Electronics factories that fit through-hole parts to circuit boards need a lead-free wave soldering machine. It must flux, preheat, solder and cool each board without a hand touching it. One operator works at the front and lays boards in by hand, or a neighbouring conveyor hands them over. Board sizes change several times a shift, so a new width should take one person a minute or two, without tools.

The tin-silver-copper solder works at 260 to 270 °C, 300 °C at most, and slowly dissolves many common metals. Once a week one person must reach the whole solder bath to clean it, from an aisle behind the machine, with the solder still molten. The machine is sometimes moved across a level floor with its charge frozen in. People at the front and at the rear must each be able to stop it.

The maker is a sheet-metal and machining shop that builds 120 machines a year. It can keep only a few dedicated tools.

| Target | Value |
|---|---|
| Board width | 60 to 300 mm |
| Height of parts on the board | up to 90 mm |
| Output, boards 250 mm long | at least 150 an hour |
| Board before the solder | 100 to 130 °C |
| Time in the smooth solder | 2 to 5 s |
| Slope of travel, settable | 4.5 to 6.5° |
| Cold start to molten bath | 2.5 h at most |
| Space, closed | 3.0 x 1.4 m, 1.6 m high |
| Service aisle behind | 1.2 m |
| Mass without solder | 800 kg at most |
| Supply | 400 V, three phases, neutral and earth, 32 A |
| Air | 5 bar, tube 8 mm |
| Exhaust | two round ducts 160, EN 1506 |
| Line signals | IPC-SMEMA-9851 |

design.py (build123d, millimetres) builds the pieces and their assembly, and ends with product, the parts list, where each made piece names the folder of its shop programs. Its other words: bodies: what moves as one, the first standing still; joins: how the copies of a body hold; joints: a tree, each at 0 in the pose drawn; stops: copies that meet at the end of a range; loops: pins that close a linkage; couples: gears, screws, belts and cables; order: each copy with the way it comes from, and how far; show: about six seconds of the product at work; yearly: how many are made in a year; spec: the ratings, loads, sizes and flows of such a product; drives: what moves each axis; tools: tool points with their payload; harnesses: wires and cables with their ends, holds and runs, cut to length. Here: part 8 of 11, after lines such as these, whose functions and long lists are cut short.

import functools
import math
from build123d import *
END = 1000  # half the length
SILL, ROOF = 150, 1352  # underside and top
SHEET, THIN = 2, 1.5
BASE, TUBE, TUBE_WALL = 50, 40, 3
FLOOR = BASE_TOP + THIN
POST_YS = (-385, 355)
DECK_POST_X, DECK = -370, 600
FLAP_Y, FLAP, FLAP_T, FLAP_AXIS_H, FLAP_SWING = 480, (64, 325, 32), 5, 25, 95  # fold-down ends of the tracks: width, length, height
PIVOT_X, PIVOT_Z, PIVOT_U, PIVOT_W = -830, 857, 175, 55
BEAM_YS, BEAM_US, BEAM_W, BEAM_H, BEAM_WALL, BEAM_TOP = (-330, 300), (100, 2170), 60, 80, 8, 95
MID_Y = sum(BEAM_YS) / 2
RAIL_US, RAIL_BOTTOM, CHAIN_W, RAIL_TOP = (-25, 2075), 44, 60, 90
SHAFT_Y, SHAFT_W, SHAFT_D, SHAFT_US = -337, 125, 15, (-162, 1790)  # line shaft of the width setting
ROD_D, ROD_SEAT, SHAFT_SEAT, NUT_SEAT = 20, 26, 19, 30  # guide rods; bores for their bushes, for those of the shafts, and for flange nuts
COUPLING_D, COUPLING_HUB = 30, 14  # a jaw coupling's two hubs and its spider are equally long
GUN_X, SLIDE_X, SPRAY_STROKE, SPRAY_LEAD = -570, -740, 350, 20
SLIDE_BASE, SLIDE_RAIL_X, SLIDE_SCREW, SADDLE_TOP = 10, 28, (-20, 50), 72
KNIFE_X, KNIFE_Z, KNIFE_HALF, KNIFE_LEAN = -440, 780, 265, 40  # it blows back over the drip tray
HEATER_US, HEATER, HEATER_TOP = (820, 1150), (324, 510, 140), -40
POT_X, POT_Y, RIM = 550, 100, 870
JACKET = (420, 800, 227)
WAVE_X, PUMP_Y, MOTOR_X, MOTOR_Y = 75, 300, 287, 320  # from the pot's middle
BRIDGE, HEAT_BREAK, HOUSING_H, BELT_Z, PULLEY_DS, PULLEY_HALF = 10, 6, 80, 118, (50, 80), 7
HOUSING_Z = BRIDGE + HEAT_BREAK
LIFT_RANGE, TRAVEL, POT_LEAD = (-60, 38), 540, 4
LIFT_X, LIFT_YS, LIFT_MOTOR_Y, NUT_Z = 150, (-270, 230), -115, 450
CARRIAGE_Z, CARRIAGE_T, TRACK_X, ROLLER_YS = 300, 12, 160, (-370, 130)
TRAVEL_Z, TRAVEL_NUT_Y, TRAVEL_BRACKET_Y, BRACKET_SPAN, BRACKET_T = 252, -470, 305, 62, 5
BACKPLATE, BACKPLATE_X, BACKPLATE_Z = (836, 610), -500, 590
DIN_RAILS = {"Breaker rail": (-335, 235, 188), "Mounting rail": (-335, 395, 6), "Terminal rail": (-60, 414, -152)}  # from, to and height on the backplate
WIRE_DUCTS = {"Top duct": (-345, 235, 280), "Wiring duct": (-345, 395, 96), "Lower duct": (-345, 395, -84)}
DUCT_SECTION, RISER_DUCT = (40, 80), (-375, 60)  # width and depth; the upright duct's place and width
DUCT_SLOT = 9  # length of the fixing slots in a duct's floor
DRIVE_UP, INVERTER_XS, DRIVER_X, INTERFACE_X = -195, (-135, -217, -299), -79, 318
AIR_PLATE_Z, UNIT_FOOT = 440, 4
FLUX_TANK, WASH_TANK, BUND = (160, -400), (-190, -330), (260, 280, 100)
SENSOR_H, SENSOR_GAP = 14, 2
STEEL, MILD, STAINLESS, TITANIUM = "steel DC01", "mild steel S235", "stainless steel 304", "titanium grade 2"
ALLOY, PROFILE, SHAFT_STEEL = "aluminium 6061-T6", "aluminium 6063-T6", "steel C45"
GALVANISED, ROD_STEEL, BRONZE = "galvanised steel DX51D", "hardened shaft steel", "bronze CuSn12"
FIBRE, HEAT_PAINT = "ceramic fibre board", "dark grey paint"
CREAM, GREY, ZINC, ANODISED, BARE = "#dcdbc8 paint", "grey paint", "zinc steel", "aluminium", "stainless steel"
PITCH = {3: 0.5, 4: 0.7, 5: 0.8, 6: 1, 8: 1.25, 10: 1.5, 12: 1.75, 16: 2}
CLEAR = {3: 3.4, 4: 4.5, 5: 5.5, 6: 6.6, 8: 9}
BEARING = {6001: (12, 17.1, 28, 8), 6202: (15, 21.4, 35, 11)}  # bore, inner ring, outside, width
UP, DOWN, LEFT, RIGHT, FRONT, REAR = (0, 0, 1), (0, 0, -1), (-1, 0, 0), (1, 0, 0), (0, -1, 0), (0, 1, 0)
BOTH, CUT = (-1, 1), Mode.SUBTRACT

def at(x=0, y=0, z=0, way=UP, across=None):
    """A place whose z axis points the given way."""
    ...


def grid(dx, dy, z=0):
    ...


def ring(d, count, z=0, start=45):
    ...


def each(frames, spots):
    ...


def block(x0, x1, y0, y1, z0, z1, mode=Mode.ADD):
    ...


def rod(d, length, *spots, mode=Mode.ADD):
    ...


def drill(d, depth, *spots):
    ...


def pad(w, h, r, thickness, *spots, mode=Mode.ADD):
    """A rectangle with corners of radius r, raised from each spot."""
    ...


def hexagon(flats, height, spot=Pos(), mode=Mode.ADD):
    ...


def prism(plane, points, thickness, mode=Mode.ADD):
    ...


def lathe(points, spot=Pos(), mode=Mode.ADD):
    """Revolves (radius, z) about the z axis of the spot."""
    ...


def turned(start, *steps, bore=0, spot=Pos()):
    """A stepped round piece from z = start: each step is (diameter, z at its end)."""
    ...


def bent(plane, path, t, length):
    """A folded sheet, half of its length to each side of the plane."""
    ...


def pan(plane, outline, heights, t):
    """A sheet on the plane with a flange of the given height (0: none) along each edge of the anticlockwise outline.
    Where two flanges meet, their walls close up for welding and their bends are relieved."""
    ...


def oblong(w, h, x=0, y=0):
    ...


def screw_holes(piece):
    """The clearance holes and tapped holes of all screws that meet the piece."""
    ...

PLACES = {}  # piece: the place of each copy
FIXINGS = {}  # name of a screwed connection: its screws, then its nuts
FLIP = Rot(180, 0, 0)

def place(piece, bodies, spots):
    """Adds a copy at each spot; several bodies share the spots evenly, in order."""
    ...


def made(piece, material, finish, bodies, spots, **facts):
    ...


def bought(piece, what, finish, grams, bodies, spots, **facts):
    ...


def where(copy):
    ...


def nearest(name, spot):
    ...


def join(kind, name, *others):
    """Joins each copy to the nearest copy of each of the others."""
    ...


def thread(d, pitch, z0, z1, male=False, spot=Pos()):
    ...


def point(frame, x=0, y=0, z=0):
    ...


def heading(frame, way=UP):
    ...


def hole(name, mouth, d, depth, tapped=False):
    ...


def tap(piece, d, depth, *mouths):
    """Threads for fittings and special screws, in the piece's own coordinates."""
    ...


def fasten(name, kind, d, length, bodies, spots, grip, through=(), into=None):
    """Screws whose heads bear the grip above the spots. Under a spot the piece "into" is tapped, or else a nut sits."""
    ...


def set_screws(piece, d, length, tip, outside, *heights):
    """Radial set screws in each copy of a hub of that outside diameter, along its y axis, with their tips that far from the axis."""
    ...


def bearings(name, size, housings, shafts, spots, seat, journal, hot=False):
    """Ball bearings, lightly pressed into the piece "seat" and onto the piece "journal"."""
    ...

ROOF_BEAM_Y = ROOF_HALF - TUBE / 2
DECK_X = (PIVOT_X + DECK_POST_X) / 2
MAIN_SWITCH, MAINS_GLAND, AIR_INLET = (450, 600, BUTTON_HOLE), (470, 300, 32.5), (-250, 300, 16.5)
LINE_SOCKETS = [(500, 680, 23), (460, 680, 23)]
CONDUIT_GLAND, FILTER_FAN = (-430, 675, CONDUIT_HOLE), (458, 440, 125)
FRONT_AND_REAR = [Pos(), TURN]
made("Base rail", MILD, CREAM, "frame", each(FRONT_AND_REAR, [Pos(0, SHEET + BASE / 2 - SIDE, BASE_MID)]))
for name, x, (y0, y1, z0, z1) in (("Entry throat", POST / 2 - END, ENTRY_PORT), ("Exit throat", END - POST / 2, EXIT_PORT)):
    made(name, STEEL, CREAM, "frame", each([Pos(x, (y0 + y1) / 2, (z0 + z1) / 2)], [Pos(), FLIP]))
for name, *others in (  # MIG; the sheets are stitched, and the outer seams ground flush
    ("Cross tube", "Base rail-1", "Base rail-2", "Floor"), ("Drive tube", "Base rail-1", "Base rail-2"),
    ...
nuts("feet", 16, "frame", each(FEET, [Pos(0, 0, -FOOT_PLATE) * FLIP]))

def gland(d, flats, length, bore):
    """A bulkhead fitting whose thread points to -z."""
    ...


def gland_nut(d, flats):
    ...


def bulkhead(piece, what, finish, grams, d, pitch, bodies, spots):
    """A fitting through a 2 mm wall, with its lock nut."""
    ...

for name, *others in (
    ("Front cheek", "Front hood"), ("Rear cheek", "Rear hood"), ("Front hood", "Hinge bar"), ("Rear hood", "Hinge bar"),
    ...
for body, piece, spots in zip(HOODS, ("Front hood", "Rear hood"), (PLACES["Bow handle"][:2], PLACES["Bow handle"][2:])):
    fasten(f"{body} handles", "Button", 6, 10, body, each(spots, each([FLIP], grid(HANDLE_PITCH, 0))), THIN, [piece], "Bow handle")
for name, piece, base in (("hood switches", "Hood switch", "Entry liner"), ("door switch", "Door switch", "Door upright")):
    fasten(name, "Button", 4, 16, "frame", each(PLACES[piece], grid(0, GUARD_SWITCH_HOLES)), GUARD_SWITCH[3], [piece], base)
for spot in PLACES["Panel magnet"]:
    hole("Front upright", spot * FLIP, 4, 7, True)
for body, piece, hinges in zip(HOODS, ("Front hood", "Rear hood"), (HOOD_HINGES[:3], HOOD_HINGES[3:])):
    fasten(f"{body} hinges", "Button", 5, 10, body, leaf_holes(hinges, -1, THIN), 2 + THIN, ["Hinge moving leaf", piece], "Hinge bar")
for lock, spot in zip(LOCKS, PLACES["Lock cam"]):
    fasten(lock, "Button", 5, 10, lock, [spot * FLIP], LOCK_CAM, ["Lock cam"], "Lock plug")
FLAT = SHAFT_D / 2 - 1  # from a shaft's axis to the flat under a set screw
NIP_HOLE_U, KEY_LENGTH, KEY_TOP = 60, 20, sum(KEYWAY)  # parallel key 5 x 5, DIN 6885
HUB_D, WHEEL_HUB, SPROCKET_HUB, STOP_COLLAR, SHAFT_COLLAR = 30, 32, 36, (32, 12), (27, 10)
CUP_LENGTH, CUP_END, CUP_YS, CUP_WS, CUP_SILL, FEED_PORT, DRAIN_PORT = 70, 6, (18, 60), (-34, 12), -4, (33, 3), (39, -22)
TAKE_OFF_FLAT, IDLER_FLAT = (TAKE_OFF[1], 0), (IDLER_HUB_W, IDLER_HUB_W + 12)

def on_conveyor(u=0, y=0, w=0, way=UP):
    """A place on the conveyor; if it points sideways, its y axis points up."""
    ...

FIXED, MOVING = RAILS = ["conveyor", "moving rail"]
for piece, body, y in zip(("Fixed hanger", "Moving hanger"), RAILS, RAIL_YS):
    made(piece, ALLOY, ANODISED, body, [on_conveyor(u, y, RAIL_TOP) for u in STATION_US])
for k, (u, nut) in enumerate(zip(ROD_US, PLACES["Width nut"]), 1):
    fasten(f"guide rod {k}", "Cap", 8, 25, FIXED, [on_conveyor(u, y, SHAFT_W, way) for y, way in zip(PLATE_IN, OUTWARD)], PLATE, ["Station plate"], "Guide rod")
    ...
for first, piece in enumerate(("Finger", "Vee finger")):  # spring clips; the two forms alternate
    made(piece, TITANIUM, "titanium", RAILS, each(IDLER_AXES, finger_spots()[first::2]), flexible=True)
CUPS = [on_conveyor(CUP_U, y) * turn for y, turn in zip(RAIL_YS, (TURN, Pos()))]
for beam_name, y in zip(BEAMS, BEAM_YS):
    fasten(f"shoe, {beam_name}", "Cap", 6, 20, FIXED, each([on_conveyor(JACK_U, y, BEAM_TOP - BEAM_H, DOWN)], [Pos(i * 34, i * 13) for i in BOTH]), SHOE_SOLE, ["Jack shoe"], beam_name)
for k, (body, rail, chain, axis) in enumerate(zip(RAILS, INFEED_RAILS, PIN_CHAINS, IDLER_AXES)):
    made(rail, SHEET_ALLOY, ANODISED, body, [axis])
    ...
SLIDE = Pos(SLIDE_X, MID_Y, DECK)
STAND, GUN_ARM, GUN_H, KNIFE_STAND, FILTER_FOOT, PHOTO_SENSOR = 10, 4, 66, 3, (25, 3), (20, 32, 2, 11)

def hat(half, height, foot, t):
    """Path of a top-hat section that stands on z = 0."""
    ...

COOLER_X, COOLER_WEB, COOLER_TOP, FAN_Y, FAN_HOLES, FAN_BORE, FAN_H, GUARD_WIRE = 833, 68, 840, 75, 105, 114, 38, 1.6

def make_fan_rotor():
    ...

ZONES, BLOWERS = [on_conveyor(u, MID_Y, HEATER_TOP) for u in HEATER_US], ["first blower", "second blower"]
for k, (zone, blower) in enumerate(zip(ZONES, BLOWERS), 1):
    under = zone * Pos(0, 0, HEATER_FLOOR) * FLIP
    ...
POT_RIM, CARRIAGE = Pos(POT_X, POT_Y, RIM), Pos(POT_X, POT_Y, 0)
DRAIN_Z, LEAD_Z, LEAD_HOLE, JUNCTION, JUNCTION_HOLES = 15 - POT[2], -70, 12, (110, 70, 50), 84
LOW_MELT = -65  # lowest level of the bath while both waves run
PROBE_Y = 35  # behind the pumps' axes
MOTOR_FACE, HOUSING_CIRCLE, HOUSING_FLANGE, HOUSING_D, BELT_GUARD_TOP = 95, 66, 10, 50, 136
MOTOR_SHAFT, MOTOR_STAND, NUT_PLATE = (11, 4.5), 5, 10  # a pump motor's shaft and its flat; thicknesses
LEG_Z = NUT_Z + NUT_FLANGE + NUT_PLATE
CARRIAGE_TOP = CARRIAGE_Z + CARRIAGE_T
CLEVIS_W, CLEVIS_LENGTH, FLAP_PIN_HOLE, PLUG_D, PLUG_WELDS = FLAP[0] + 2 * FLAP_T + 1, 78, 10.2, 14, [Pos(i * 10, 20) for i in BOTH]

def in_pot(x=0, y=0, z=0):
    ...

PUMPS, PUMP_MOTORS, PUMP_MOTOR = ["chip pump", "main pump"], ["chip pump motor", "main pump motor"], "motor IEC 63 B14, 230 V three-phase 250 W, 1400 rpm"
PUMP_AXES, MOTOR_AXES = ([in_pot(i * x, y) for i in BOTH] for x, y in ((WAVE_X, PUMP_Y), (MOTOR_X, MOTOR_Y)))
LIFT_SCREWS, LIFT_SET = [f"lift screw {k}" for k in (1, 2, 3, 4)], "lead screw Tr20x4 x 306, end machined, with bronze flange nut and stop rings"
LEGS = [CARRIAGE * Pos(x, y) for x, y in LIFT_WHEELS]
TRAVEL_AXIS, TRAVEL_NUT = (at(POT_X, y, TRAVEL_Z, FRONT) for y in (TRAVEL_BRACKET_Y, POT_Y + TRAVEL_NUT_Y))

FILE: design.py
FLAP_AXIS, FOLDED_UP = Pos(POT_X, FLAP_Y, FLOOR + FLAP_AXIS_H), Rot(FLAP_SWING, 0, 0)
made("Flap clevis", MILD, CREAM, "frame", each([FLAP_AXIS], grid(2 * TRACK_X, 0)))
made("Track flap", MILD, HEAT_PAINT, "track flaps", each(PLACES["Flap clevis"], [FOLDED_UP]))
made("Flap tie", MILD, HEAT_PAINT, "track flaps", [FLAP_AXIS * FOLDED_UP * Pos(0, FLAP[1], FLAP_T - FLAP_AXIS_H)])
FLAP_PINS = [at(i * FLAP[0] / 2, way=(i, 0, 0)) for i in BOTH]
bought("Flap pin", "shoulder screw 10 x 6, M8", "blackened steel", 16, "track flaps", each(PLACES["Track flap"], FLAP_PINS), threads=[thread(8, PITCH[8], 0, -FLAP_T - 2, True)])
tap("Track flap", 8, FLAP_T, *each(FLAP_PINS, [FLIP]))
for spot in each(PLACES["Flap clevis"], each([Pos(0, 0, -FLAP_AXIS_H - THIN)], PLUG_WELDS)):
    hole("Floor", spot, PLUG_D, THIN)
join("weld", "Flap clevis", "Floor")
join("weld", "Track flap", "Flap tie")

# One bearing housing serves the pumps, the lift screws and the travel screw
made("Bearing housing", SHAFT_STEEL, ZINC, "pot", [])
made("Bearing spacer", MILD, ZINC, "pot", [])
for name, body, rotors, spots, journal in (
    ("pump", "pot", PUMPS, each(PUMP_AXES, [Pos(0, 0, HOUSING_Z)]), "Pump shaft"),
    ("lift", "carriage", LIFT_SCREWS, each(LEGS, [Pos(0, 0, CARRIAGE_TOP + HOUSING_FLANGE) * FLIP]), "Lift screw"),
    ("travel", "frame", ["travel screw"], [TRAVEL_AXIS], "Travel screw"),
):
    place("Bearing housing", body, spots)
    place("Bearing spacer", rotors, each(spots, [Pos(0, 0, BEARING[6202][3])]))
    bearings(f"{name} flange", 6202, body, rotors, spots, "Bearing housing", journal, hot=name == "pump")
    bearings(f"{name} nose", 6202, body, rotors, each(spots, [Pos(0, 0, HOUSING_H - BEARING[6202][3])]), "Bearing housing", journal, hot=name == "pump")
fasten("pump housings", "Cap", 6, 25, "pot", each(PUMP_AXES, ring(HOUSING_CIRCLE, 4, BRIDGE)), HOUSING_FLANGE + HEAT_BREAK, ["Bearing housing", "Heat break"], "Pump bridge")
fasten("lift housings", "Cap", 6, 20, "carriage", each(LEGS, ring(HOUSING_CIRCLE, 4, CARRIAGE_TOP)), HOUSING_FLANGE, ["Bearing housing"], "Carriage plate")
fasten("travel housing", "Cap", 6, 16, "frame", each([TRAVEL_AXIS], ring(HOUSING_CIRCLE, 4)), HOUSING_FLANGE, ["Bearing housing"], "Travel bracket")

# Hubs on their shafts
set_screws("Sprocket", 6, 10, FLAT, SPROCKET_HUB, 12)
set_screws("Idler sprocket", 6, 10, FLAT, SPROCKET_HUB, sum(IDLER_FLAT) / 2 - CHAIN_W)
set_screws("Mitre gear", 5, 8, FLAT, HUB_D, 30)
set_screws("Handwheel", 5, 8, FLAT, HUB_D, 7)
set_screws("Shaft collar", 5, 6, SHAFT_D / 2, SHAFT_COLLAR[0], SHAFT_COLLAR[1] / 2)
set_screws("Stop collar", 5, 6, ROD_D / 2, STOP_COLLAR[0], STOP_COLLAR[1] / 2)
set_screws("Jack coupling", 5, 8, FLAT, COUPLING_D, 0.5 * COUPLING_HUB, 2.5 * COUPLING_HUB)
set_screws("Pump pulley", 5, 8, FLAT, HUB_D, -16)
set_screws("Motor pulley", 5, 8, MOTOR_SHAFT[1], HUB_D, -12)
set_screws("Travel coupling", 5, 8, FLAT, HUB_D, 15, 40)
set_screws("Slip clutch", 5, 6, KEY_TOP, 32, 8, 42)


# ---------------------------------------------------------------- switchgear, air, flux and cleaning fluid

SWITCHGEAR = at(BACKPLATE_X, POST_YS[1] + TUBE / 2 + SHEET, BACKPLATE_Z, REAR, LEFT)  # the backplate's face
AIR_PANEL = at(DECK_X, POST_YS[0] - TUBE / 2 - SHEET, AIR_PLATE_Z, FRONT)
INTERFACE, INTERFACE_HOLES, INTERFACE_HOLE = (140, 100, 3, 1.6), (130, 90), 3.2  # length, width, corner, thickness
WASH, WASH_LEG, WASH_PUMP_X, FILLER_D, FILLER = (170, 220, 160), 10, -35, 40, Pos(45, -65)
TANK_H, TANK_CIRCLE, TANK_PORT_H = 280, 120, 24
SENSOR_GRIP, PILLAR_H, FITTING_H, DRAIN_FITTING_H = 12, 12, 17, 24
NOZZLE_SENSOR, FLAG, FLAG_T, FLAG_LEAD = (1540, -342, -125), (50, 60), 3, 3  # (u, y, w); the flag's width and height; the lift that is left as drawn
FLAP_SENSOR = (40, 25, 2, 25)
LIFT_OVERRUN = 2  # a nut plate's edge reaches a sensor's axis this far before the nut meets its stop ring
LIFT_SENSOR_ZS = (LEG_Z - NUT_PLATE + LIFT_RANGE[0] + LIFT_OVERRUN, LEG_Z + LIFT_RANGE[1] - LIFT_OVERRUN)
RISER_ENDS, RAIL_MARGINS = (-110, 300), (16, 16, 2)
DUCT_GAPS = {"Riser duct": [(up - 40, up + 40, -1) for *_, up in WIRE_DUCTS.values()]}  # duct: from, to and side of each gap


def make_backplate():
    with BuildPart() as plate:
        pan(Plane.XY.offset(-SHEET), oblong(*BACKPLATE), [0, 0, 20, 20], SHEET)
        drill(56, SHEET, Pos(BACKPLATE_X - PIVOT_X, PIVOT_Z - BACKPLATE_Z) * FLIP)  # round the pivot pin's head
        screw_holes("Backplate")
    return plate.part


def top_hat(name):
    """Top-hat rail 35 x 7.5, EN 60715."""
    start, end, _ = DIN_RAILS[name]
    half = [(13.5, 0), (13.5, 6.5), (17.5, 6.5), (17.5, 7.5), (12.5, 7.5), (12.5, 1)]
    with BuildPart() as rail:
        prism(Plane.YZ.offset(start), half + [(-y, z) for y, z in half[::-1]], end - start)
        screw_holes(name)
    return rail.part


def make_breaker_rail():
    return top_hat("Breaker rail")


def make_mounting_rail():
    return top_hat("Mounting rail")


def make_terminal_rail():
    return top_hat("Terminal rail")


def slotted_duct(name, start, end, width):
    """With its lid on. Where wires leave it, fingers are broken out."""
    depth, gaps = DUCT_SECTION[1], DUCT_GAPS[name]
    with BuildPart() as duct:
        block(start, end, -width / 2, width / 2, 0, depth)
        block(start, end, 2 - width / 2, width / 2 - 2, 2, depth - 2, CUT)
        pad(8, width, 0, depth - 16, *[Pos(x, 0, 10) for x in range(start + 25, end - 15, 40)], mode=CUT)
        for x0, x1, side in gaps:
            block(max(x0, start + 2), min(x1, end - 2), 0, side * width, 10, depth - 6, CUT)
        drill(9, 2, *[Pos(x, 0, depth - 2) for x in (start + 15, end - 15)])
        with BuildSketch():
            with Locations((start + 15, 0), (end - 15, 0)):
                SlotOverall(DUCT_SLOT, CLEAR[4])
        extrude(amount=2, mode=CUT)
    return duct.part


def make_top_duct():
    return slotted_duct("Top duct", *WIRE_DUCTS["Top duct"][:2], DUCT_SECTION[0])


def make_wiring_duct():
    return slotted_duct("Wiring duct", *WIRE_DUCTS["Wiring duct"][:2], DUCT_SECTION[0])


def make_lower_duct():
    return slotted_duct("Lower duct", *WIRE_DUCTS["Lower duct"][:2], DUCT_SECTION[0])


def make_riser_duct():
    return slotted_duct("Riser duct", *RISER_ENDS, RISER_DUCT[1])


def rail_device(name, toggle=False):
    """A housing with terminal shoulders, whose foot hooks behind the top-hat rail."""
    w, h, depth = DEVICES[name][1]
    foot = [(h / 2, 4), (18.5, 4), (16.9, 6.5), (17.5, 6.5), (17.5, 7.5)]
    top = [(h / 4, depth), (h / 4, depth - 16), (h / 2, depth - 16)]
    with BuildPart() as device:
        prism(Plane.YZ.offset(-w / 2), top + foot + [(-y, z) for y, z in (top + foot)[::-1]], w)
        pad(w - 4, 6, 0, 4, *grid(0, 0.75 * h, depth - 20), mode=CUT)  # wells of the terminal screws
        if toggle:
            pad(w - 4, 8, 0, 9, Pos(0, 6, depth))
    return device.part


def make_power_breaker():
    return rail_device("Power breaker", toggle=True)


def make_inverter_breaker():
    return rail_device("Inverter breaker", toggle=True)


def make_control_breaker():
    return rail_device("Control breaker", toggle=True)


def make_contactor():
    return rail_device("Contactor")


def make_power_supply():
    return rail_device("Power supply")


def make_safety_relay():
    return rail_device("Safety relay")


def make_temperature_limiter():
    return rail_device("Temperature limiter")


def make_controller():
    return rail_device("Controller")


def make_thermocouple_module():
    return rail_device("Thermocouple module")


def make_relay_module():
    return rail_device("Relay module")


def make_solid_state_relay():
    return rail_device("Solid state relay")


def make_power_terminals():
    return rail_device("Power terminals")


def make_signal_terminals():
    return rail_device("Signal terminals")


def footed(name, w, h, depth, *raised):
    """A unit on a base plate, whose ends take the screws. What is raised from its face is (width, height, depth, x, y)."""
    with BuildPart() as unit:
        pad(w, h, 2, UNIT_FOOT)
        pad(w, h - 26, 2, depth)
        for across, up, proud, x, y in raised:
            pad(across, up, 0, proud, Pos(x, y, depth))
        screw_holes(name)
    return unit.part


def make_inverter():
    return footed("Inverter", 72, 142, 124, (56, 44, 6, 0, 28))  # with its keypad


def make_stepper_driver():
    return footed("Stepper driver", 34, 118, 76)


def make_pot_junction_box():
    return footed("Pot junction box", JUNCTION[0], JUNCTION[1] + 26, JUNCTION[2])


def make_valve_manifold():
    return footed("Valve manifold", 76, 110, 36, *[(18, 80, 26, x, 0) for x in (-24, 0, 24)])


def make_flow_meter():
    return footed("Flow meter", 28, 150, 32)


def make_interface_board():
    with BuildPart() as board:
        pad(*INTERFACE)
        drill(INTERFACE_HOLE, INTERFACE[3], *grid(*INTERFACE_HOLES))
    return board.part


def make_board_pillar():
    with BuildPart() as pillar:
        hexagon(5.5, PILLAR_H)
        rod(3, 5, FLIP)
        screw_holes("Board pillar")
    return pillar.part


def make_air_plate():
    with BuildPart() as plate:
        pad(DECK_POST_X - PIVOT_X + TUBE, 220, 4, SHEET, FLIP)
        screw_holes("Air plate")
    return plate.part


def regulator(name, bowl):
    with BuildPart() as unit:
        pad(66, 30, 2, UNIT_FOOT)
        pad(40, 40, 4, 46)
        rod(30, 42, at(0, 20, 25, REAR))  # knob
        rod(38, 16, Pos(0, 0, 46))  # gauge
        if bowl:
            lathe([(0, 0), (18, 0), (18, bowl, 10), (0, bowl)], at(0, -20, 25, FRONT))
        screw_holes(name)
    return unit.part


def make_filter_regulator():
    return regulator("Filter regulator", 75)


def make_air_regulator():
    return regulator("Air regulator", 0)


def make_flux_tank():
    with BuildPart() as tank:
        turned(0, (190, 260), (210, TANK_H), (70, TANK_H + 20))  # with its filler cap
        drill(186, 250, Pos(0, 0, 8))
        rod(16, TANK_PORT_H, *ring(TANK_CIRCLE, 3, TANK_H))  # air, flux, level switch
        drill(6, 46, *ring(TANK_CIRCLE, 3, 258))
        safety_valve, vent, _ = ring(TANK_CIRCLE + 30, 3, TANK_H, 225)
        turned(0, (14, 12), (20, 45), (8, 55), spot=safety_valve)
        rod(14, 30, vent)
        pad(36, 6, 2, 8, vent * Pos(0, 0, 30))
    return tank.part


def make_bund():
    """The flux tank stands loose in it, and it holds a whole filling."""
    with BuildPart() as tray:
        pan(Plane.XY, oblong(*BUND[:2]), [BUND[2]] * 4, 1)  # the corners are welded shut
    return tray.part


def make_wash_tank():
    with BuildPart() as trough:
        bent(Plane(FLIP * Plane.YZ.location), hat(WASH[1] / 2, WASH[2], 18, SHEET), SHEET, WASH[0])
        screw_holes("Wash tank")
    return trough.part


def make_wash_tank_end():
    with BuildPart() as plate:
        bent(Plane.XZ, [(0, 0), (0, -WASH[2] - WASH_LEG), (24, -WASH[2] - WASH_LEG)], SHEET, WASH[1])
        screw_holes("Wash tank end")
    return plate.part


def make_wash_tank_lid():
    with BuildPart() as lid:
        pad(WASH[0] + 2 * SHEET, WASH[1] + 36, 4, SHEET)
        drill(44, SHEET, Pos(WASH_PUMP_X, 0))
        drill(FILLER_D, SHEET, FILLER)
        screw_holes("Wash tank lid")
    return lid.part


def make_filler_cap():
    with BuildPart() as cap:
        turned(-3, (FILLER_D + 2, 0), (FILLER_D, SHEET), (FILLER_D + 10, SHEET + 6), bore=1.5)
    return cap.part


def make_wash_pump():
    with BuildPart() as pump:
        turned(-155, (42, -125), (20, 0), (90, UNIT_FOOT), (60, 90))
        rod(10, 20, *[at(-26, y, 30, LEFT) for y in (-7, 7)])  # an outlet for each brush cup
        screw_holes("Wash pump")
    return pump.part


def push_in(bore):
    with BuildPart() as fitting:
        turned(-3.5, (5, 0), (10, FITTING_H))
        hexagon(10, 6)
        drill(bore, 3.5 + FITTING_H, Pos(0, 0, -3.5))
        drill(6, FITTING_H, Pos(0, 0, 4))
    return fitting.part


def make_hose_fitting():
    return push_in(2.5)


def make_feed_jet():
    return push_in(1)


def make_drain_fitting():
    return gland(12, 17, DRAIN_FITTING_H, 8)


def make_drain_fitting_nut():
    return gland_nut(12, 17)


def make_limit_sensor():
    with BuildPart() as sensor:
        pad(30, 16, 2, SENSOR_H)
        drill(6.2, SENSOR_H, *grid(20, 0, SENSOR_GRIP))
        screw_holes("Limit sensor")
    return sensor.part


def make_flap_sensor():
    with BuildPart() as sensor:
        pad(*FLAP_SENSOR)
        screw_holes("Flap sensor")
    return sensor.part


def make_sensor_hanger():
    """It hangs under the front beam, so that its sensor ends the pot's lift short of the fingers at every incline."""
    top = BEAM_TOP - BEAM_H - NOZZLE_SENSOR[2]
    with BuildPart() as hanger:
        bent(Plane.YZ, [(0, -15), (0, top - FLAG_T), (32, top - FLAG_T)], FLAG_T, 40)
        screw_holes("Sensor hanger")
    return hanger.part


def make_pot_flag():
    """The origin is the upper edge of its face."""
    with BuildPart() as flag:
        bent(Plane.YZ, [(0, 0), (0, -FLAG[1]), (POT_Y - JACKET[1] / 2 - NOZZLE_SENSOR[1] - SENSOR_H - SENSOR_GAP, -FLAG[1])], FLAG_T, FLAG[0])
    return flag.part


def make_filter_fan():
    """Louvred lid, filter mat and fan frame; it blows toward -z."""
    side = FILTER_FAN[2]
    with BuildPart() as housing:
        pad(side + 24, side + 24, 4, 10)
        pad(side, side, 0, 55, Pos(0, 0, -55))
        for i in BOTH:  # barbs behind the sheet
            prism(Plane.XZ.offset(-15), [(i * side / 2, -SHEET), (i * (side / 2 + 0.6), -SHEET), (i * side / 2, -10)], 30)
        drill(FAN_BORE, 58, Pos(0, 0, -52))
        pad(80, 6, 0, 65, *[Pos(0, j * y, -55) for y in range(8, 39, 10) for j in BOTH], mode=CUT)
        rod(8, 30, Pos(0, 0, -52))
    return housing.part


def make_filter_fan_rotor():
    return make_fan_rotor()


def make_sensor_mast():
    with BuildPart() as mast:
        bent(Plane.YZ, [(-35, 0), (0, 0), (0, NUT_Z + LIFT_RANGE[1] + 30 - CARRIAGE_TOP)], 3, 36)
        screw_holes("Sensor mast")
    return mast.part


def make_level_probe():
    with BuildPart() as probe:
        turned(LOW_MELT - BRIDGE, (3, -BRIDGE), (8, 0), (9, 26))
        hexagon(13, 6)
    return probe.part


def make_lamp():
    with BuildPart() as lamp:
        pad(640, 26, 2, UNIT_FOOT)
        prism(Plane.YZ.offset(-300), [(-13, 0), (13, 0), (13, 28, 12), (-13, 28, 12)], 600)
        screw_holes("Lamp")
    return lamp.part


def make_main_switch_plate():
    with BuildPart() as plate:
        pad(64, 64, 5, 8)
        rod(22, 16, FLIP)
        drill(8.1, 24, Pos(0, 0, -16))
    return plate.part


def make_main_switch_knob():
    with BuildPart() as knob:
        turned(-15, (8, 8.1), (50, 16))
        pad(56, 12, 4, 18, Pos(0, 0, 16))
    return knob.part


def make_main_switch_block():
    with BuildPart() as contacts:
        pad(56, 62, 3, 60)
        drill(22, 16)
    return contacts.part


def make_mains_gland():
    return gland(32, 36, 30, 15)


def make_mains_gland_nut():
    return gland_nut(32, 41)


def make_air_inlet():
    return gland(16, 19, 18, 8)


def make_air_inlet_nut():
    return gland_nut(16, 19)


def make_line_socket():
    return gland(22, 28, 16, 17)


def make_line_socket_nut():
    return gland_nut(22, 27)


DEVICES = {  # what it is; width, height, depth; grams; rail; count
    "Power breaker": ("circuit breaker 3-pole 400 V C16", (54, 84, 76), 330, 0, 3),
    "Inverter breaker": ("circuit breaker 1-pole 230 V C10", (18, 84, 76), 110, 0, 1),
    "Control breaker": ("circuit breaker 1-pole 230 V C6", (18, 84, 76), 110, 0, 2),
    "Contactor": ("contactor 3-pole 400 V 32 A, coil 24 V", (45, 84, 95), 380, 0, 2),
    "Power supply": ("power supply 230 V to 24 V 156 W", (40, 104, 120), 600, 0, 1),
    "Safety relay": ("two-channel safety relay 24 V", (23, 100, 115), 200, 0, 2),
    "Temperature limiter": ("three-channel safety temperature limiter 24 V, type K", (45, 100, 115), 250, 0, 1),
    "Controller": ("PLC 24 V, 24 inputs, 24 outputs, pulse output, two RS-485 ports", (150, 90, 82), 600, 1, 1),
    "Thermocouple module": ("four-channel thermocouple module 24 V", (45, 90, 82), 200, 1, 1),
    "Relay module": ("eight-relay module 24 V, 230 V 6 A", (130, 88, 60), 320, 1, 1),
    "Solid state relay": ("three-phase solid-state relay 400 V 20 A on its heat sink", (90, 100, 125), 900, 1, 3),
    "Signal terminals": ("terminal strip 1.5 mm2, 69 three-wire ways, 12 of them type K, with bridges and fuses 2 A", (242, 56, 46), 490, 2, 1),
    "Power terminals": ("terminal strip, 7 three-wire ways 10 mm2 and 29 of 2.5 mm2, with neutral and earth bars", (222, 56, 50), 560, 2, 1),
}
made("Backplate", GALVANISED, ZINC, "frame", [SWITCHGEAR])
for row, (rail, (start, end, up)) in enumerate(DIN_RAILS.items()):
    bought(rail, f"top-hat rail 35 x 7.5 x {end - start}", ZINC, (end - start) // 3, "frame", [SWITCHGEAR * Pos(0, up)])
    fasten(rail, "Button", 4, 8, "frame", each(PLACES[rail], [Pos(x, 0) for x in (start + 8, (start + end) // 2, end - 8)]), 1, [rail], "Backplate")
    filled = start + RAIL_MARGINS[row]
    for name, (what, (width, _, _), grams, _, count) in ((name, device) for name, device in DEVICES.items() if device[3] == row):
        bought(name, what, "light grey plastic", grams, "frame", [SWITCHGEAR * Pos(filled + width / 2 + k * (width + 8), up) for k in range(count)])
        join("snap", name, rail)
        filled += count * (width + 8)
for name, (start, end, width), spot in (*[(name, (start, end, DUCT_SECTION[0]), Pos(0, up)) for name, (start, end, up) in WIRE_DUCTS.items()],
                                        ("Riser duct", (*RISER_ENDS, RISER_DUCT[1]), Pos(RISER_DUCT[0], 0) * Rot(0, 0, 90))):
    bought(name, f"slotted wiring duct {width} x {DUCT_SECTION[1]} x {end - start}, with lid", "grey plastic", (end - start) // 2, "frame", [SWITCHGEAR * spot], material="PVC")
    fasten(name, "Button", 4, 8, "frame", each(PLACES[name], [Pos(start + 15, 0), Pos(end - 15, 0)]), 2, [], "Backplate")
bought("Inverter", "frequency inverter 230 V 400 W with safe torque off", "dark grey plastic", 900, "frame", [SWITCHGEAR * Pos(x, DRIVE_UP) for x in INVERTER_XS])
bought("Stepper driver", "stepper driver 24 V 4 A", "black plastic", 280, "frame", [SWITCHGEAR * Pos(DRIVER_X, DRIVE_UP)])
made("Interface board", "FR4", "green", "frame", each(PLACES["Breaker rail"], [Pos(INTERFACE_X, 0, PILLAR_H)]))  # valve drivers and line signals
bought("Board pillar", "hexagon pillar M3 x 12, male and female", "brass", 3, "frame", each(PLACES["Interface board"], grid(*INTERFACE_HOLES, -PILLAR_H)),
       threads=[thread(3, PITCH[3], 0, -5, True)])
for spot in PLACES["Board pillar"]:
    hole("Backplate", spot * FLIP, 3, 6, True)
fasten("backplate", "Button", 6, 10, "frame", [SWITCHGEAR * Pos(BACKPLATE_X - PIVOT_X, up, -SHEET) for up in (126, -280)], SHEET, ["Backplate"], "Pivot post")
fasten("backplate, deck post", "Button", 6, 10, "frame", [SWITCHGEAR * Pos(BACKPLATE_X - DECK_POST_X, up, -SHEET) for up in (126, -280)], SHEET, ["Backplate"], "Deck post")
fasten("inverters", "Button", 4, 8, "frame", each(PLACES["Inverter"], [Pos(-20, -65), Pos(-20, 65)]), UNIT_FOOT, ["Inverter"], "Backplate")
fasten("stepper driver", "Button", 4, 8, "frame", each(PLACES["Stepper driver"], grid(0, 106)), UNIT_FOOT, ["Stepper driver"], "Backplate")
fasten("interface board", "Button", 3, 6, "frame", each(PLACES["Interface board"], grid(*INTERFACE_HOLES)), INTERFACE[3], [], "Board pillar")

made("Air plate", STEEL, CREAM, "frame", [AIR_PANEL])
AIR_UNITS = {  # what it is; finish; grams; places; pitch of its screws
    "Filter regulator": ("filter-regulator G1/4 with gauge and lockable shut-off and dump valve, 10 bar", "light grey plastic", 320, [-178], (54, 0)),
    "Air regulator": ("manifold regulator G1/4 with gauge, 4 bar: supply straight through, regulated outlet at the back", "light grey plastic", 220, [-100, -15], (54, 0)),
    "Valve manifold": ("three 3/2 solenoid valves 24 V 3 W on a manifold", "aluminium", 520, [85], (0, 98)),
    "Flow meter": ("flux flow meter 10 to 100 ml/min with needle valve", "clear", 160, [175], (0, 138)),
}
for name, (what, finish, grams, xs, holes) in AIR_UNITS.items():
    bought(name, what, finish, grams, "frame", [AIR_PANEL * Pos(x, 10) for x in xs])
    fasten(name, "Button", 4, 8, "frame", each(PLACES[name], grid(*holes)), UNIT_FOOT, [name], "Air plate")
for post, x in (("Pivot post", PIVOT_X), ("Deck post", DECK_POST_X)):
    fasten(f"air plate, {post}", "Button", 6, 10, "frame", each([AIR_PANEL * Pos(x - DECK_X, 0, -SHEET)], grid(0, 180)), SHEET, ["Air plate"], post)
made("Bund", STAINLESS, BARE, "frame", [Pos(*FLUX_TANK, FLOOR)])

bought("Flux tank", "stainless pressure tank 6.5 litres, 5 bar, with filler cap, safety valve 4.5 bar, vent cock and level switch", BARE, 4800, "frame",
       each(PLACES["Bund"], [Pos(0, 0, 1)]), material=STAINLESS)
join("rests", "Bund", "Floor")
join("rests", "Flux tank", "Bund")
WASH_TOP = Pos(*WASH_TANK, FLOOR + WASH[2] + WASH_LEG)
made("Wash tank", STAINLESS, BARE, "frame", [WASH_TOP])
made("Wash tank end", STAINLESS, BARE, "frame", [WASH_TOP * turn * Pos(WASH[0] / 2, 0) for turn in FRONT_AND_REAR])
made("Wash tank lid", STAINLESS, BARE, "frame", [WASH_TOP])
bought("Filler cap", "vented rubber plug for hole 40", "black rubber", 20, "frame", [WASH_TOP * FILLER], material="rubber EPDM")
join("snap", "Filler cap", "Wash tank lid")
bought("Wash pump", "sealed immersion pump for alcohol, 24 V 15 W", GREY, 900, "frame", [WASH_TOP * Pos(WASH_PUMP_X, 0, SHEET)])
bought("Hose fitting", "stainless push-in fitting M5 for tube 6", BARE, 6, "frame", each(PLACES["Knife stand"], [at(0, KNIFE_STAND, KNIFE_Z - DECK, REAR)]),
       threads=[thread(5, PITCH[5], 0, -3.5, True)])
bought("Feed jet", "stainless push-in fitting M5 for tube 6, with orifice 1.0", BARE, 6, RAILS,
       [cup * at(i * (CUP_LENGTH / 2 + CUP_END), *FEED_PORT, (i, 0, 0)) for cup, i in zip(CUPS, BOTH)], threads=[thread(5, PITCH[5], 0, -3.5, True)])
WASH_RETURNS = [WASH_TOP * Pos(-60, y, SHEET) for y in (60, 90)]
bulkhead("Drain fitting", "stainless push-in fitting M12 for tube 10, bore 8", BARE, 25, 12, PITCH[12], "frame", WASH_RETURNS)
place("Drain fitting", RAILS, [cup * at(-i * (CUP_LENGTH / 2 + CUP_END), *DRAIN_PORT, (-i, 0, 0)) for cup, i in zip(CUPS, BOTH)])
for spot in WASH_RETURNS:
    hole("Wash tank lid", spot * FLIP, 12.5, SHEET)
join("weld", "Wash tank end", "Wash tank")
fasten("wash tank", "Cap", 6, 16, "frame", each(PLACES["Wash tank end"], [Pos(15, 0, -WASH[2] - WASH_LEG - THIN)]), SHEET + THIN, ["Wash tank end", "Floor"])
fasten("wash tank lid", "Button", 4, 8, "frame", each([WASH_TOP], grid(0, WASH[1] + 20)), SHEET, ["Wash tank lid"], "Wash tank")
fasten("wash pump", "Button", 4, 8, "frame", each(PLACES["Wash pump"], grid(0, 76)), UNIT_FOOT, ["Wash pump"], "Wash tank lid")

made("Sensor mast", STEEL, ZINC, "carriage", [CARRIAGE * Pos(LIFT_X + 5, LIFT_YS[1] - 33 - SENSOR_H, CARRIAGE_TOP)])
fasten("sensor mast", "Cap", 5, 12, "carriage", each(PLACES["Sensor mast"], [Pos(i * 9, -24) for i in BOTH]), 3, ["Sensor mast"], "Carriage plate")
made("Sensor hanger", STEEL, ZINC, FIXED, [on_conveyor(*NOZZLE_SENSOR)])
fasten("sensor hanger", "Button", 5, 10, FIXED, [on_conveyor(NOZZLE_SENSOR[0] + i * 11, NOZZLE_SENSOR[1] + 22, BEAM_TOP - BEAM_H, DOWN) for i in BOTH],
       FLAG_T, ["Sensor hanger"], "Front beam")
made("Pot flag", STEEL, HEAT_PAINT, "pot", [Pos(where("Sensor hanger-1").position + (0, SENSOR_H + SENSOR_GAP, -FLAG_LEAD))])
join("weld", "Pot flag", "Jacket")
bought("Limit sensor", "flat inductive sensor 24 V, factor 1: range 5 on steel and aluminium alike", "blue plastic", 15, "frame", [])
for name, body, spots, under, base in (  # they sense the saddle, the nut bracket, a nut plate and the pot's flag
    ("spray home", "frame", [SLIDE * Pos(SLIDE_SCREW[0], -SPRAY_STROKE / 2, SLIDE_BASE)], [], "Slide base"),
    ("travel limits", "frame", [CARRIAGE * Pos(0, TRAVEL_NUT_Y + y, FLOOR) for y in (4, TRAVEL + 16)], ["Floor"], "Drive tube"),
    ("lift limits", "carriage", each(PLACES["Sensor mast"], [at(0, 0, z - CARRIAGE_TOP, REAR) for z in LIFT_SENSOR_ZS]), [], "Sensor mast"),
    ("nozzle limit", FIXED, [on_conveyor(*NOZZLE_SENSOR, REAR)], [], "Sensor hanger"),
):
    place("Limit sensor", body, spots)
    fasten(name, "Button", 3, 16, body, each(spots, grid(20, 0, -THIN * len(under))), SENSOR_GRIP + THIN * len(under), ["Limit sensor", *under], base)
bought("Flap sensor", "block inductive sensor 24 V, face at its end, range 5", "blue plastic", 45, "frame",
       [Pos(POT_X - TRACK_X + (FLAP[0] + FLAP_SENSOR[0]) / 2 + SENSOR_GAP, FLAP_Y + 60, FLOOR)])
fasten("flap sensor", "Cap", 3, 30, "frame", each(PLACES["Flap sensor"], grid(20, 0)), FLAP_SENSOR[3], ["Flap sensor"], "Floor")
FILTER_FAN_UNIT = "snap-in filter fan with motor 230 V 20 W, 55 m3/h"  # keeps the switchgear in room air, under slight pressure
bought("Filter fan", FILTER_FAN_UNIT, "light grey plastic", 600, "frame", [at(-END, *FILTER_FAN[:2], LEFT)], material="ABS")
bought("Filter fan rotor", FILTER_FAN_UNIT, "black paint", 180, "filter fan", each(PLACES["Filter fan"], [Pos(0, 0, -52)]))
join("snap", "Filter fan", "Entry wall")
bought("Level probe", "solder level probe 24 V, titanium tip in ceramic, M8", BARE, 15, "pot", [in_pot(0, PUMP_Y + PROBE_Y, BRIDGE)],
       threads=[thread(8, PITCH[8], 0, -BRIDGE, True)])
bought("Lamp", "LED machine lamp 24 V 12 W", "white plastic", 450, "frame", [at(200, -ROOF_BEAM_Y, ROOF - SHEET - TUBE, DOWN)])
fasten("lamp", "Button", 4, 8, "frame", each(PLACES["Lamp"], grid(620, 0)), UNIT_FOOT, ["Lamp"], "Roof beam")
MAIN_SWITCH_SPOT, ISOLATOR = at(-END, *MAIN_SWITCH[:2], LEFT), "lockable rotary handle of the main switch"
bought("Main switch plate", ISOLATOR, "yellow plastic", 35, "frame", [MAIN_SWITCH_SPOT], threads=[thread(22, 1, 0, -16, True)])
bought("Main switch knob", ISOLATOR, "red plastic", 25, "main switch", [MAIN_SWITCH_SPOT])
bought("Main switch block", "switch-disconnector 3-pole 400 V 40 A", "black plastic", 200, "frame", [MAIN_SWITCH_SPOT * Pos(0, 0, -SHEET) * FLIP], threads=[thread(22, 1, 0, 16)])
bulkhead("Mains gland", "cable gland M32x1.5", "grey plastic", 35, 32, 1.5, "frame", [at(-END, *MAINS_GLAND[:2], LEFT)])
bulkhead("Air inlet", "bulkhead push-in fitting for tube 8", "nickel", 35, 16, 1, "frame", [at(-END, *AIR_INLET[:2], LEFT)])
bulkhead("Line socket", "round socket, 14 pins, for the line's board signals", "black plastic", 20, 22, 1, "frame", [at(-END, y, z, LEFT) for y, z, _ in LINE_SOCKETS])


# ---------------------------------------------------------------- wiring and hoses

# Supplies
#   400 V, three phases, neutral and earth, 32 A: mains gland, terminals X1, main switch Q1
#   400 V heating: breakers Q2 to Q4 behind contactor K1, which the safety relay S1 drops, and the temperature limiter B1 at 320 C
#   230 V motors: breakers F1 and F2 before contactor K2, which S1 drops
#   24 V 6.5 A: power supply G1 on breaker F3
#   24 V for air valves and wash pump: through S1 and the exhaust switch
#   air at 5 bar: inlet, filter regulator, two manifold regulators, valve manifold
# Loads and their drives
#   pot, 3 x 2500 W in star            solid state relay V1
#   preheat zones, 2 x 1500 W each     solid state relays V2, V3
#   conveyor motor; pump motors        inverter U1; U2, U3, set over RS-485
#   lift and travel motors             relay module A3; the lift's brake opens with its motor
#   blowers, fans, wash pump, lamp     relay module A3
#   filter fan                         breaker F3
#   spray stepper                      driver U4
#   air valves; line sockets           interface board J3; J4, J5
#   three stop buttons                 in series on both channels of S1
#   hood and pot door switches         likewise on S2, which takes the torque off U1 to U4 and the coil supply off the relays of lift and travel
#   jog button                         gives these relays their supply back while it is held
#   three twin thermocouples           one half to module A2, one to B1
#   sensors, touch panel               controller A1; the pot travels only when it is low, the rear hood is open and the track flaps are down

HARNESSES, TIE_BRIDGES = [], {name: [] for name in ("Deck", "Entry liner", "Exit liner", "frame", "pot")}  # on the pot and the heaters the ties are of stainless steel
BRIDGE_H, TIE_HOLE, TIE_HOLES = 6, 5, 14  # a tie bridge's height; a pair of holes that takes a tie
BUSH_HOLE, BUSH_BORE = 20, 11
GROMMETS = {"Trunk grommet": (44, 34.5), "Control grommet": (32, 26)}  # in the partition: hole and bore
CABLE_ARM, HOSE_POST = (100, 25, 5), (-400, 55, 87)  # bar; the post's place, reach and height
HOSE, WIDE_HOSE, FLUX_HOSE, DRAIN_HOSE = ("PU hose 6x4", 6), ("PU hose 8x6", 8), ("PTFE hose 6x4", 6), ("PTFE hose 10x8", 10)
COLOURS = {"PE": "green-yellow", "N": "blue", "+24V": "red", "GND": "dark blue"}
PHASE_COLOURS, SIGNAL_COLOURS = ("brown", "black", "grey"), ("white", "green", "yellow", "pink", "violet", "orange", "brown", "grey")

CUT_LENGTHS = {  # harness: free length from each end or hold to the next
    "Switchgear": {"Top duct 225/Q1t": 490, "Lower duct 225/Q1b": 280, "Lower duct 225/fan": 230},
    "Mains": {"supply/gland": 30, "gland/X1": 200, "X1/earth": 180},
    "Upstream": {"J4/socket": 230},
    "Downstream": {"J5/socket": 170},
    "Process": {
        "X2/X2 relief": 114, "X2 relief/trunk 1": 275, "X3/X3 relief": 115, "X3 relief/trunk 1": 200, "X4/X4 relief": 115, "X4 relief/trunk 2": 150,
        "U1/trunk 3": 155, "U2/trunk 4": 160, "U3/trunk 5": 155, "trunk 1/floor -520 450": 71, "floor -520 450/trunk 2": 124, "trunk 2/floor -340 450": 61,
        "floor -340 450/trunk 3": 61, "trunk 3/trunk 4": 85, "trunk 4/trunk 5": 80, "trunk 5/grommet": 125, "grommet/fork": 25, "fork/arm": 690, "arm/pot": 61,
        "pot/jacket foot": 310, "jacket foot/heaters": 150, "pot/pump 1": 375, "pot/leg 3": 110, "leg 3/leg 2": 310, "leg 2/pump 2": 395, "pot/jacket rim": 445,
        "jacket rim/probes": 115, "probes/TC3": 140, "probes/level": 115, "pot/cradle": 250, "cradle/lift": 275, "pot/leg 3 front": 120,
        "leg 3 front/mast": 380, "mast/POT_LOW": 175, "mast/POT_HIGH": 175, "fork/floor 95 370": 145, "floor 95 370/floor -110 280": 255,
        "floor -110 280/post": 355, "post/conveyor": 61, "zone 1 left/element 1": 93, "zone 1 right/element 2": 155, "zone 1 left/TC1": 125,
        "zone 1 right/blower 1": 285, "zone 1 right/earth 1": 110, "zone 2 left/element 3": 93, "zone 2 right/element 4": 155, "zone 2 left/TC2": 125,
        "zone 2 right/blower 2": 285, "zone 2 right/earth 2": 110, "conveyor/strap 1": 295, "strap 1/zone 1 left": 50, "zone 1 left/zone 1 right": 65,
        "zone 1 right/strap 2": 130, "strap 2/strap 3": 93, "strap 3/zone 2 left": 51, "zone 2 left/zone 2 right": 67, "conveyor/post top": 200,
        "post top/bush": 280, "bush/beam end": 1715, "beam end/conveyor motor": 240, "beam end/guard 1": 190, "guard 1/guard 2": 260, "guard 2/exit": 66,
        "floor 95 370/floor 200 150": 280, "floor 200 150/floor 335 -70": 295, "floor 335 -70/floor 335 -210": 145, "floor 335 -210/floor 335 -350": 145,
        "floor 335 -350/tracks": 105, "tracks/floor 460 -300": 145, "floor 460 -300/floor 460 25": 335, "floor 460 25/floor 460 350": 335,
        "floor 460 350/travel": 140, "tracks/floor 650 -420": 260, "floor 650 -420/jack post 330": 270, "jack post 330/jack post 590": 262,
        "jack post 590/NOZZLE": 400, "jack post 590/jack tie": 155, "jack tie/fan 1": 220, "jack tie/cooler 1": 145, "cooler 1/cooler 2": 127,
        "cooler 2/cooler 3": 127, "cooler 3/fan 2": 140},
    "Pot heater 1": {"plate/box": 170},
    "Pot heater 2": {"plate/box": 185},
    "Pot heater 3": {"plate/box": 185},
    "Cabinet": {
        "X5/root": 180, "X6/root": 185, "U4/root": 275, "root/floor -570 230": 165, "X5/floor -440 525": 315, "floor -440 525/floor -300 525": 145,
        "floor -300 525/floor -160 525": 145, "floor -160 525/door": 250, "floor -570 230/floor -690 140": 175, "floor -690 140/rear post 340": 380,
        "rear post 340/rear post 600": 262, "rear post 600/entry liner": 335, "entry liner/hood 2": 250, "rear post 600/rear post 800": 210,
        "rear post 800/baffle 1": 315, "baffle 1/baffle 2": 152, "baffle 2/baffle 3": 152, "baffle 3/ENTRY": 100, "baffle 1/exhaust": 350,
        "floor -690 140/floor -780 30": 165, "floor -780 30/floor -780 -220": 260, "floor -780 -220/front post 315": 225, "front post 315/front post 560": 255,
        "front post 560/stepper": 135, "front post 560/SPRAY_HOME": 245, "front post 315/valves": 355, "floor -780 -220/floor -920 -400": 250,
        "floor -920 -400/upright 1 340": 225, "upright 1 340/upright 1 560": 221, "upright 1 560/entry foot": 190, "entry foot/stop 1": 405,
        "entry foot/hood 1": 265, "upright 1 560/gland 1": 190, "gland 1/gland 2": 1010, "gland 2/panel": 145, "floor -570 230/floor -440 -100": 405,
        "floor -440 -100/floor -110 -100": 340, "floor -110 -100/floor 160 -200": 305, "floor 160 -200/floor 308 -350": 255,
        "floor 308 -350/floor 420 -470": 190, "floor -440 -100/wash": 500, "floor -110 -100/flux level": 605, "floor 420 -470/floor 490 -295": 235,
        "floor 420 -470/POT_FRONT": 180, "floor 490 -295/floor 490 -90": 215, "floor 490 -90/floor 490 115": 215, "floor 490 115/POT_BACK": 100,
        "floor 490 115/floor 485 400": 295, "floor 485 400/FLAP_DOWN": 135, "floor 420 -470/floor 660 -470": 250, "floor 660 -470/floor 900 -470": 250,
        "floor 900 -470/upright 3 340": 195, "upright 3 340/upright 3 560": 221, "upright 3 560/exit foot": 210, "exit foot/stop 2": 395,
        "floor 660 -470/floor 930 -330": 355, "floor 930 -330/floor 930 0": 340, "floor 930 0/floor 930 300": 310, "floor 930 300/rear liner": 610,
        "rear liner/rear buttons": 180, "rear buttons/stop 3": 215, "rear buttons/jog": 160, "exit foot/exit liner 1": 335,
        "exit liner 1/exit liner 2": 255, "exit liner 2/lamp": 650},
    "Air supply": {"in/out": 335},
    "Air link 1": {"in/out": 38},
    "Air link 2": {"in/out": 45},
    "Air link 3": {"in/out": 42},
    "Atomising air": {"in/out": 115},
    "Air knife 1": {"valve/deck -245": 255, "deck -245/deck 215": 475, "deck 215/knife": 330},
    "Air knife 2": {"valve/knife": 440},
    "Spray gun": {"flux/lines": 155, "pilot/lines": 195, "atomise/lines": 205, "lines/post": 340, "post/gun": 380},
    "Flux tank": {"air/post": 385, "post/tank air": 655, "flux/post": 120, "post/tank flux": 670},
    "Finger wash": {
        "tank/floor -470 -330": 150, "floor -470 -330/floor -720 -330": 260, "floor -720 -330/floor -890 -200": 280, "floor -890 -200/floor -890 -40": 165,
        "pump 1/tank": 160, "floor -890 -200/feed 1": 835, "pump 2/tank": 160, "floor -890 -40/feed 2": 845},
    "Cup drain 1": {"in/out": 935},
    "Cup drain 2": {"in/out": 1065},
}


def make_tie_bridge():
    with BuildPart() as bridge:
        bent(Plane.YZ, hat(7, BRIDGE_H, 7, 1), 1, 8)
    return bridge.part


def make_cable_arm():
    with BuildPart() as bar:
        Box(*CABLE_ARM, align=(Align.MAX, Align.CENTER, Align.CENTER))
        screw_holes("Cable arm")
    return bar.part


def make_hose_post():
    _, reach, height = HOSE_POST
    with BuildPart() as post:
        bent(Plane.XZ, [(-reach, height - 3), (0, height - 3), (0, 0), (30, 0)], 3, 30)
        screw_holes("Hose post")
    return post.part


def grommet(hole_d, bore, wall):
    with BuildPart() as bush:
        turned(-wall - 2, (hole_d + 2, -wall), (hole_d, 0), (hole_d + 6, 4), bore=bore)
    return bush.part


def make_cable_bush():
    return grommet(BUSH_HOLE, BUSH_BORE, BEAM_WALL)


def make_trunk_grommet():
    return grommet(*GROMMETS["Trunk grommet"], THIN)


def make_control_grommet():
    return grommet(*GROMMETS["Control grommet"], THIN)


class Harness:
    """Ends, holds and runs, and what lies in them. A spot's z axis is the way out of an end, or the way through a hold."""

    def __init__(self, name, after="frame earth"):
        self.name, self.after = name, FIXINGS[after][-1]
        self.ends, self.holds, self.nets, self.runs, self.wires, self.cables, self.taken = {}, {}, {}, [], [], [], []
        HARNESSES.append(self)

    def end(self, name, on, by, spot, nets=(), **more):
        """Ferrules are crimped on in the machine, once the cables are threaded."""
        self.ends[name] = {"on": on, "by": by, "at": point(spot), "out": heading(spot), "row": heading(spot, RIGHT), "fitted_in_place": by == "ferrule", **more}
        self.nets[name] = list(nets)

    def plug(self, ref, nets):
        self.ends[ref], self.nets[ref] = {"board": "Interface board-1", "ref": ref}, nets.split()

    def terminals(self, side, *names):
        """Groups of ways on the terminal strips: side 1 faces the ducts, side -1 the machine."""
        for name in names:
            strip, pitch, first, nets = TERMINALS[name]
            w, h, _ = DEVICES[strip][1]
            self.end(name, f"{strip}-1", "ferrule", PLACES[strip][0] * at(first + len(nets) / 2 * pitch - w / 2, side * h / 2, 27, (0, side, 0)), nets, pitch=pitch)

    def hold(self, name, spot, **how):
        """With no word of how, a loose breakout."""
        self.holds[name] = {**how, "at": point(spot), "along": heading(spot)}
        return name

    def tie(self, name, piece, spot):
        return self.hold(name, spot, tie=nearest(piece, spot))

    def laced(self, name, piece, face, t, rise):
        """A tie through two holes in a sheet; the bundle lies along the face's x axis."""
        for spot in grid(0, TIE_HOLES):
            hole(piece, face * spot * FLIP, TIE_HOLE, t)
        return self.tie(name, piece, face * at(0, 0, rise, RIGHT))

    def floor(self, x, y, way, rise):
        return self.laced(f"floor {x} {y}", "Floor", at(x, y, FLOOR, UP, way), THIN, rise)

    def bridge(self, name, piece, face, rise, body="frame"):
        """A tie through a bridge that is welded to the piece; the bundle lies along the face's y axis."""
        copy, = place("Tie bridge", body, [face])
        TIE_BRIDGES.get(piece, TIE_BRIDGES[body]).append(copy)
        join("weld", copy, nearest(piece, face))
        return self.tie(name, copy, face * at(0, 0, BRIDGE_H + rise, REAR))

    def through(self, name, piece, face):
        """A grommet in the switchgear's partition, which closes round the bundle."""
        copy, = place(piece, "frame", [face])
        hole("Switchgear partition", face * FLIP, GROMMETS[piece][0], THIN)
        join("snap", copy, "Switchgear partition")
        return self.hold(name, face, by=copy)

    def relief(self, end, rise):
        """A tie at the backplate's lower edge, under an end."""
        face = SWITCHGEAR * at(BACKPLATE_X - self.ends[end]["at"][0], 12 - BACKPLATE[1] / 2, 0, UP, REAR)
        return self.laced(f"{end} relief", "Backplate", face, SHEET, rise)

    def run(self, *via, **how):
        """Ends, holds and points in turn. The free lengths come from the cutting list."""
        names, stops = [stop for stop in via if isinstance(stop, str)], []
        lengths = {a: [CUT_LENGTHS.get(self.name, {}).get(f"{a}/{b}", 0)] for a, b in zip(names, names[1:])}
        for stop in via:
            stops += [stop, *lengths.get(stop, [])] if isinstance(stop, str) else [point(stop) if isinstance(stop, Location) else stop]
        self.runs.append({"via": stops, **how})

    def pin(self, end, net):
        """The net's next pin that has room; a pin takes two wires."""
        free = [k for k, known in enumerate(self.nets[end], 1) if known == net and self.taken.count((end, k)) < 2]
        if not free:
            self.nets[end].append(net)
        number = min(free or [len(self.nets[end])], key=lambda k: self.taken.count((end, k)))
        self.taken.append((end, number))
        return str(number)

    def wire(self, nets, ends, mm2, amps, colour="black", jacket=""):
        """Each net goes from end to end."""
        ends = ends.split() if isinstance(ends, str) else ends
        for net in nets.split():
            for a, b in zip(ends, ends[1:]):
                names = net.split(">")
                self.wires.append([net, f"{a}.{self.pin(a, names[0])}", f"{b}.{self.pin(b, names[-1])}", f"{mm2} mm2 {COLOURS.get(net, colour)}{jacket}", amps * (net != "PE")])

    def cable(self, a, b, nets, mm2, amps, kind="cable"):
        nets = nets.split()
        others = iter(PHASE_COLOURS if {"PE", "N"} & set(nets) else SIGNAL_COLOURS)
        cores = [[net, self.pin(a, net), self.pin(b, net), COLOURS.get(net) or next(others), amps * (net != "PE")] for net in nets]
        self.cables.append({"kind": f"{len(nets)}x{mm2} {kind}", "from": a, "to": b, "cores": cores})

    def hose(self, a, b, kind=HOSE):
        self.cables.append({"kind": kind[0], "d": kind[1], "from": a, "to": b})

    def listed(self):
        return {key: getattr(self, key) for key in ("name", "after", "ends", "holds", "runs", "wires", "cables")}


made("Tie bridge", STEEL, CREAM, "frame", [])
made("Cable arm", MILD, HEAT_PAINT, "pot", [LEGS[2] * at(-TUBE / 2, 0, NUT_Z + 50, REAR)])
made("Hose post", STAINLESS, BARE, "frame", [Pos(HOSE_POST[0], MID_Y, DECK)])
BEAM_ENTRY = on_conveyor(600, BEAM_YS[1], BEAM_TOP - BEAM_H, DOWN)
bought("Cable bush", "rubber strain relief grommet, bore 11, for hole 20", "black rubber", 4, FIXED, [BEAM_ENTRY], material="rubber EPDM")
for name, (hole_d, bore) in GROMMETS.items():
    bought(name, f"rubber sealing grommet, bore {bore}, for hole {hole_d}", "black rubber", 4, "frame", [], material="rubber EPDM")
join("weld", "Cable arm", "Cradle leg")
join("snap", "Cable bush", "Rear beam")
hole("Rear beam", BEAM_ENTRY * FLIP, BUSH_HOLE, BEAM_WALL)
fasten("hose post", "Button", 4, 8, "frame", each(PLACES["Hose post"], [Pos(19, j * 8) for j in BOTH]), 3, ["Hose post"], "Deck")
FRAME_EARTH, ZONE_EARTH = at(PIVOT_X, POST_YS[1] + TUBE / 2, 235, REAR), at(70, HEATER[1] / 2, -110, REAR)
fasten("frame earth", "Button", 6, 10, "frame", [FRAME_EARTH], 1.2 + THIN, ["Switchgear partition"], "Pivot post")
for k, zone in enumerate(ZONES, 1):
    fasten(f"zone {k} earth", "Button", 4, 8, FIXED, [zone * ZONE_EARTH * Pos(0, 0, -SHEET)], 1 + SHEET, ["Heater box"], "Heater divider")


def poles(*names):
    return " ".join(f"{name}{pole}" for name in names for pole in "+-")


TERMINALS = {}  # group: strip, pitch, where on the strip it begins, nets. Ways of one net are bridged
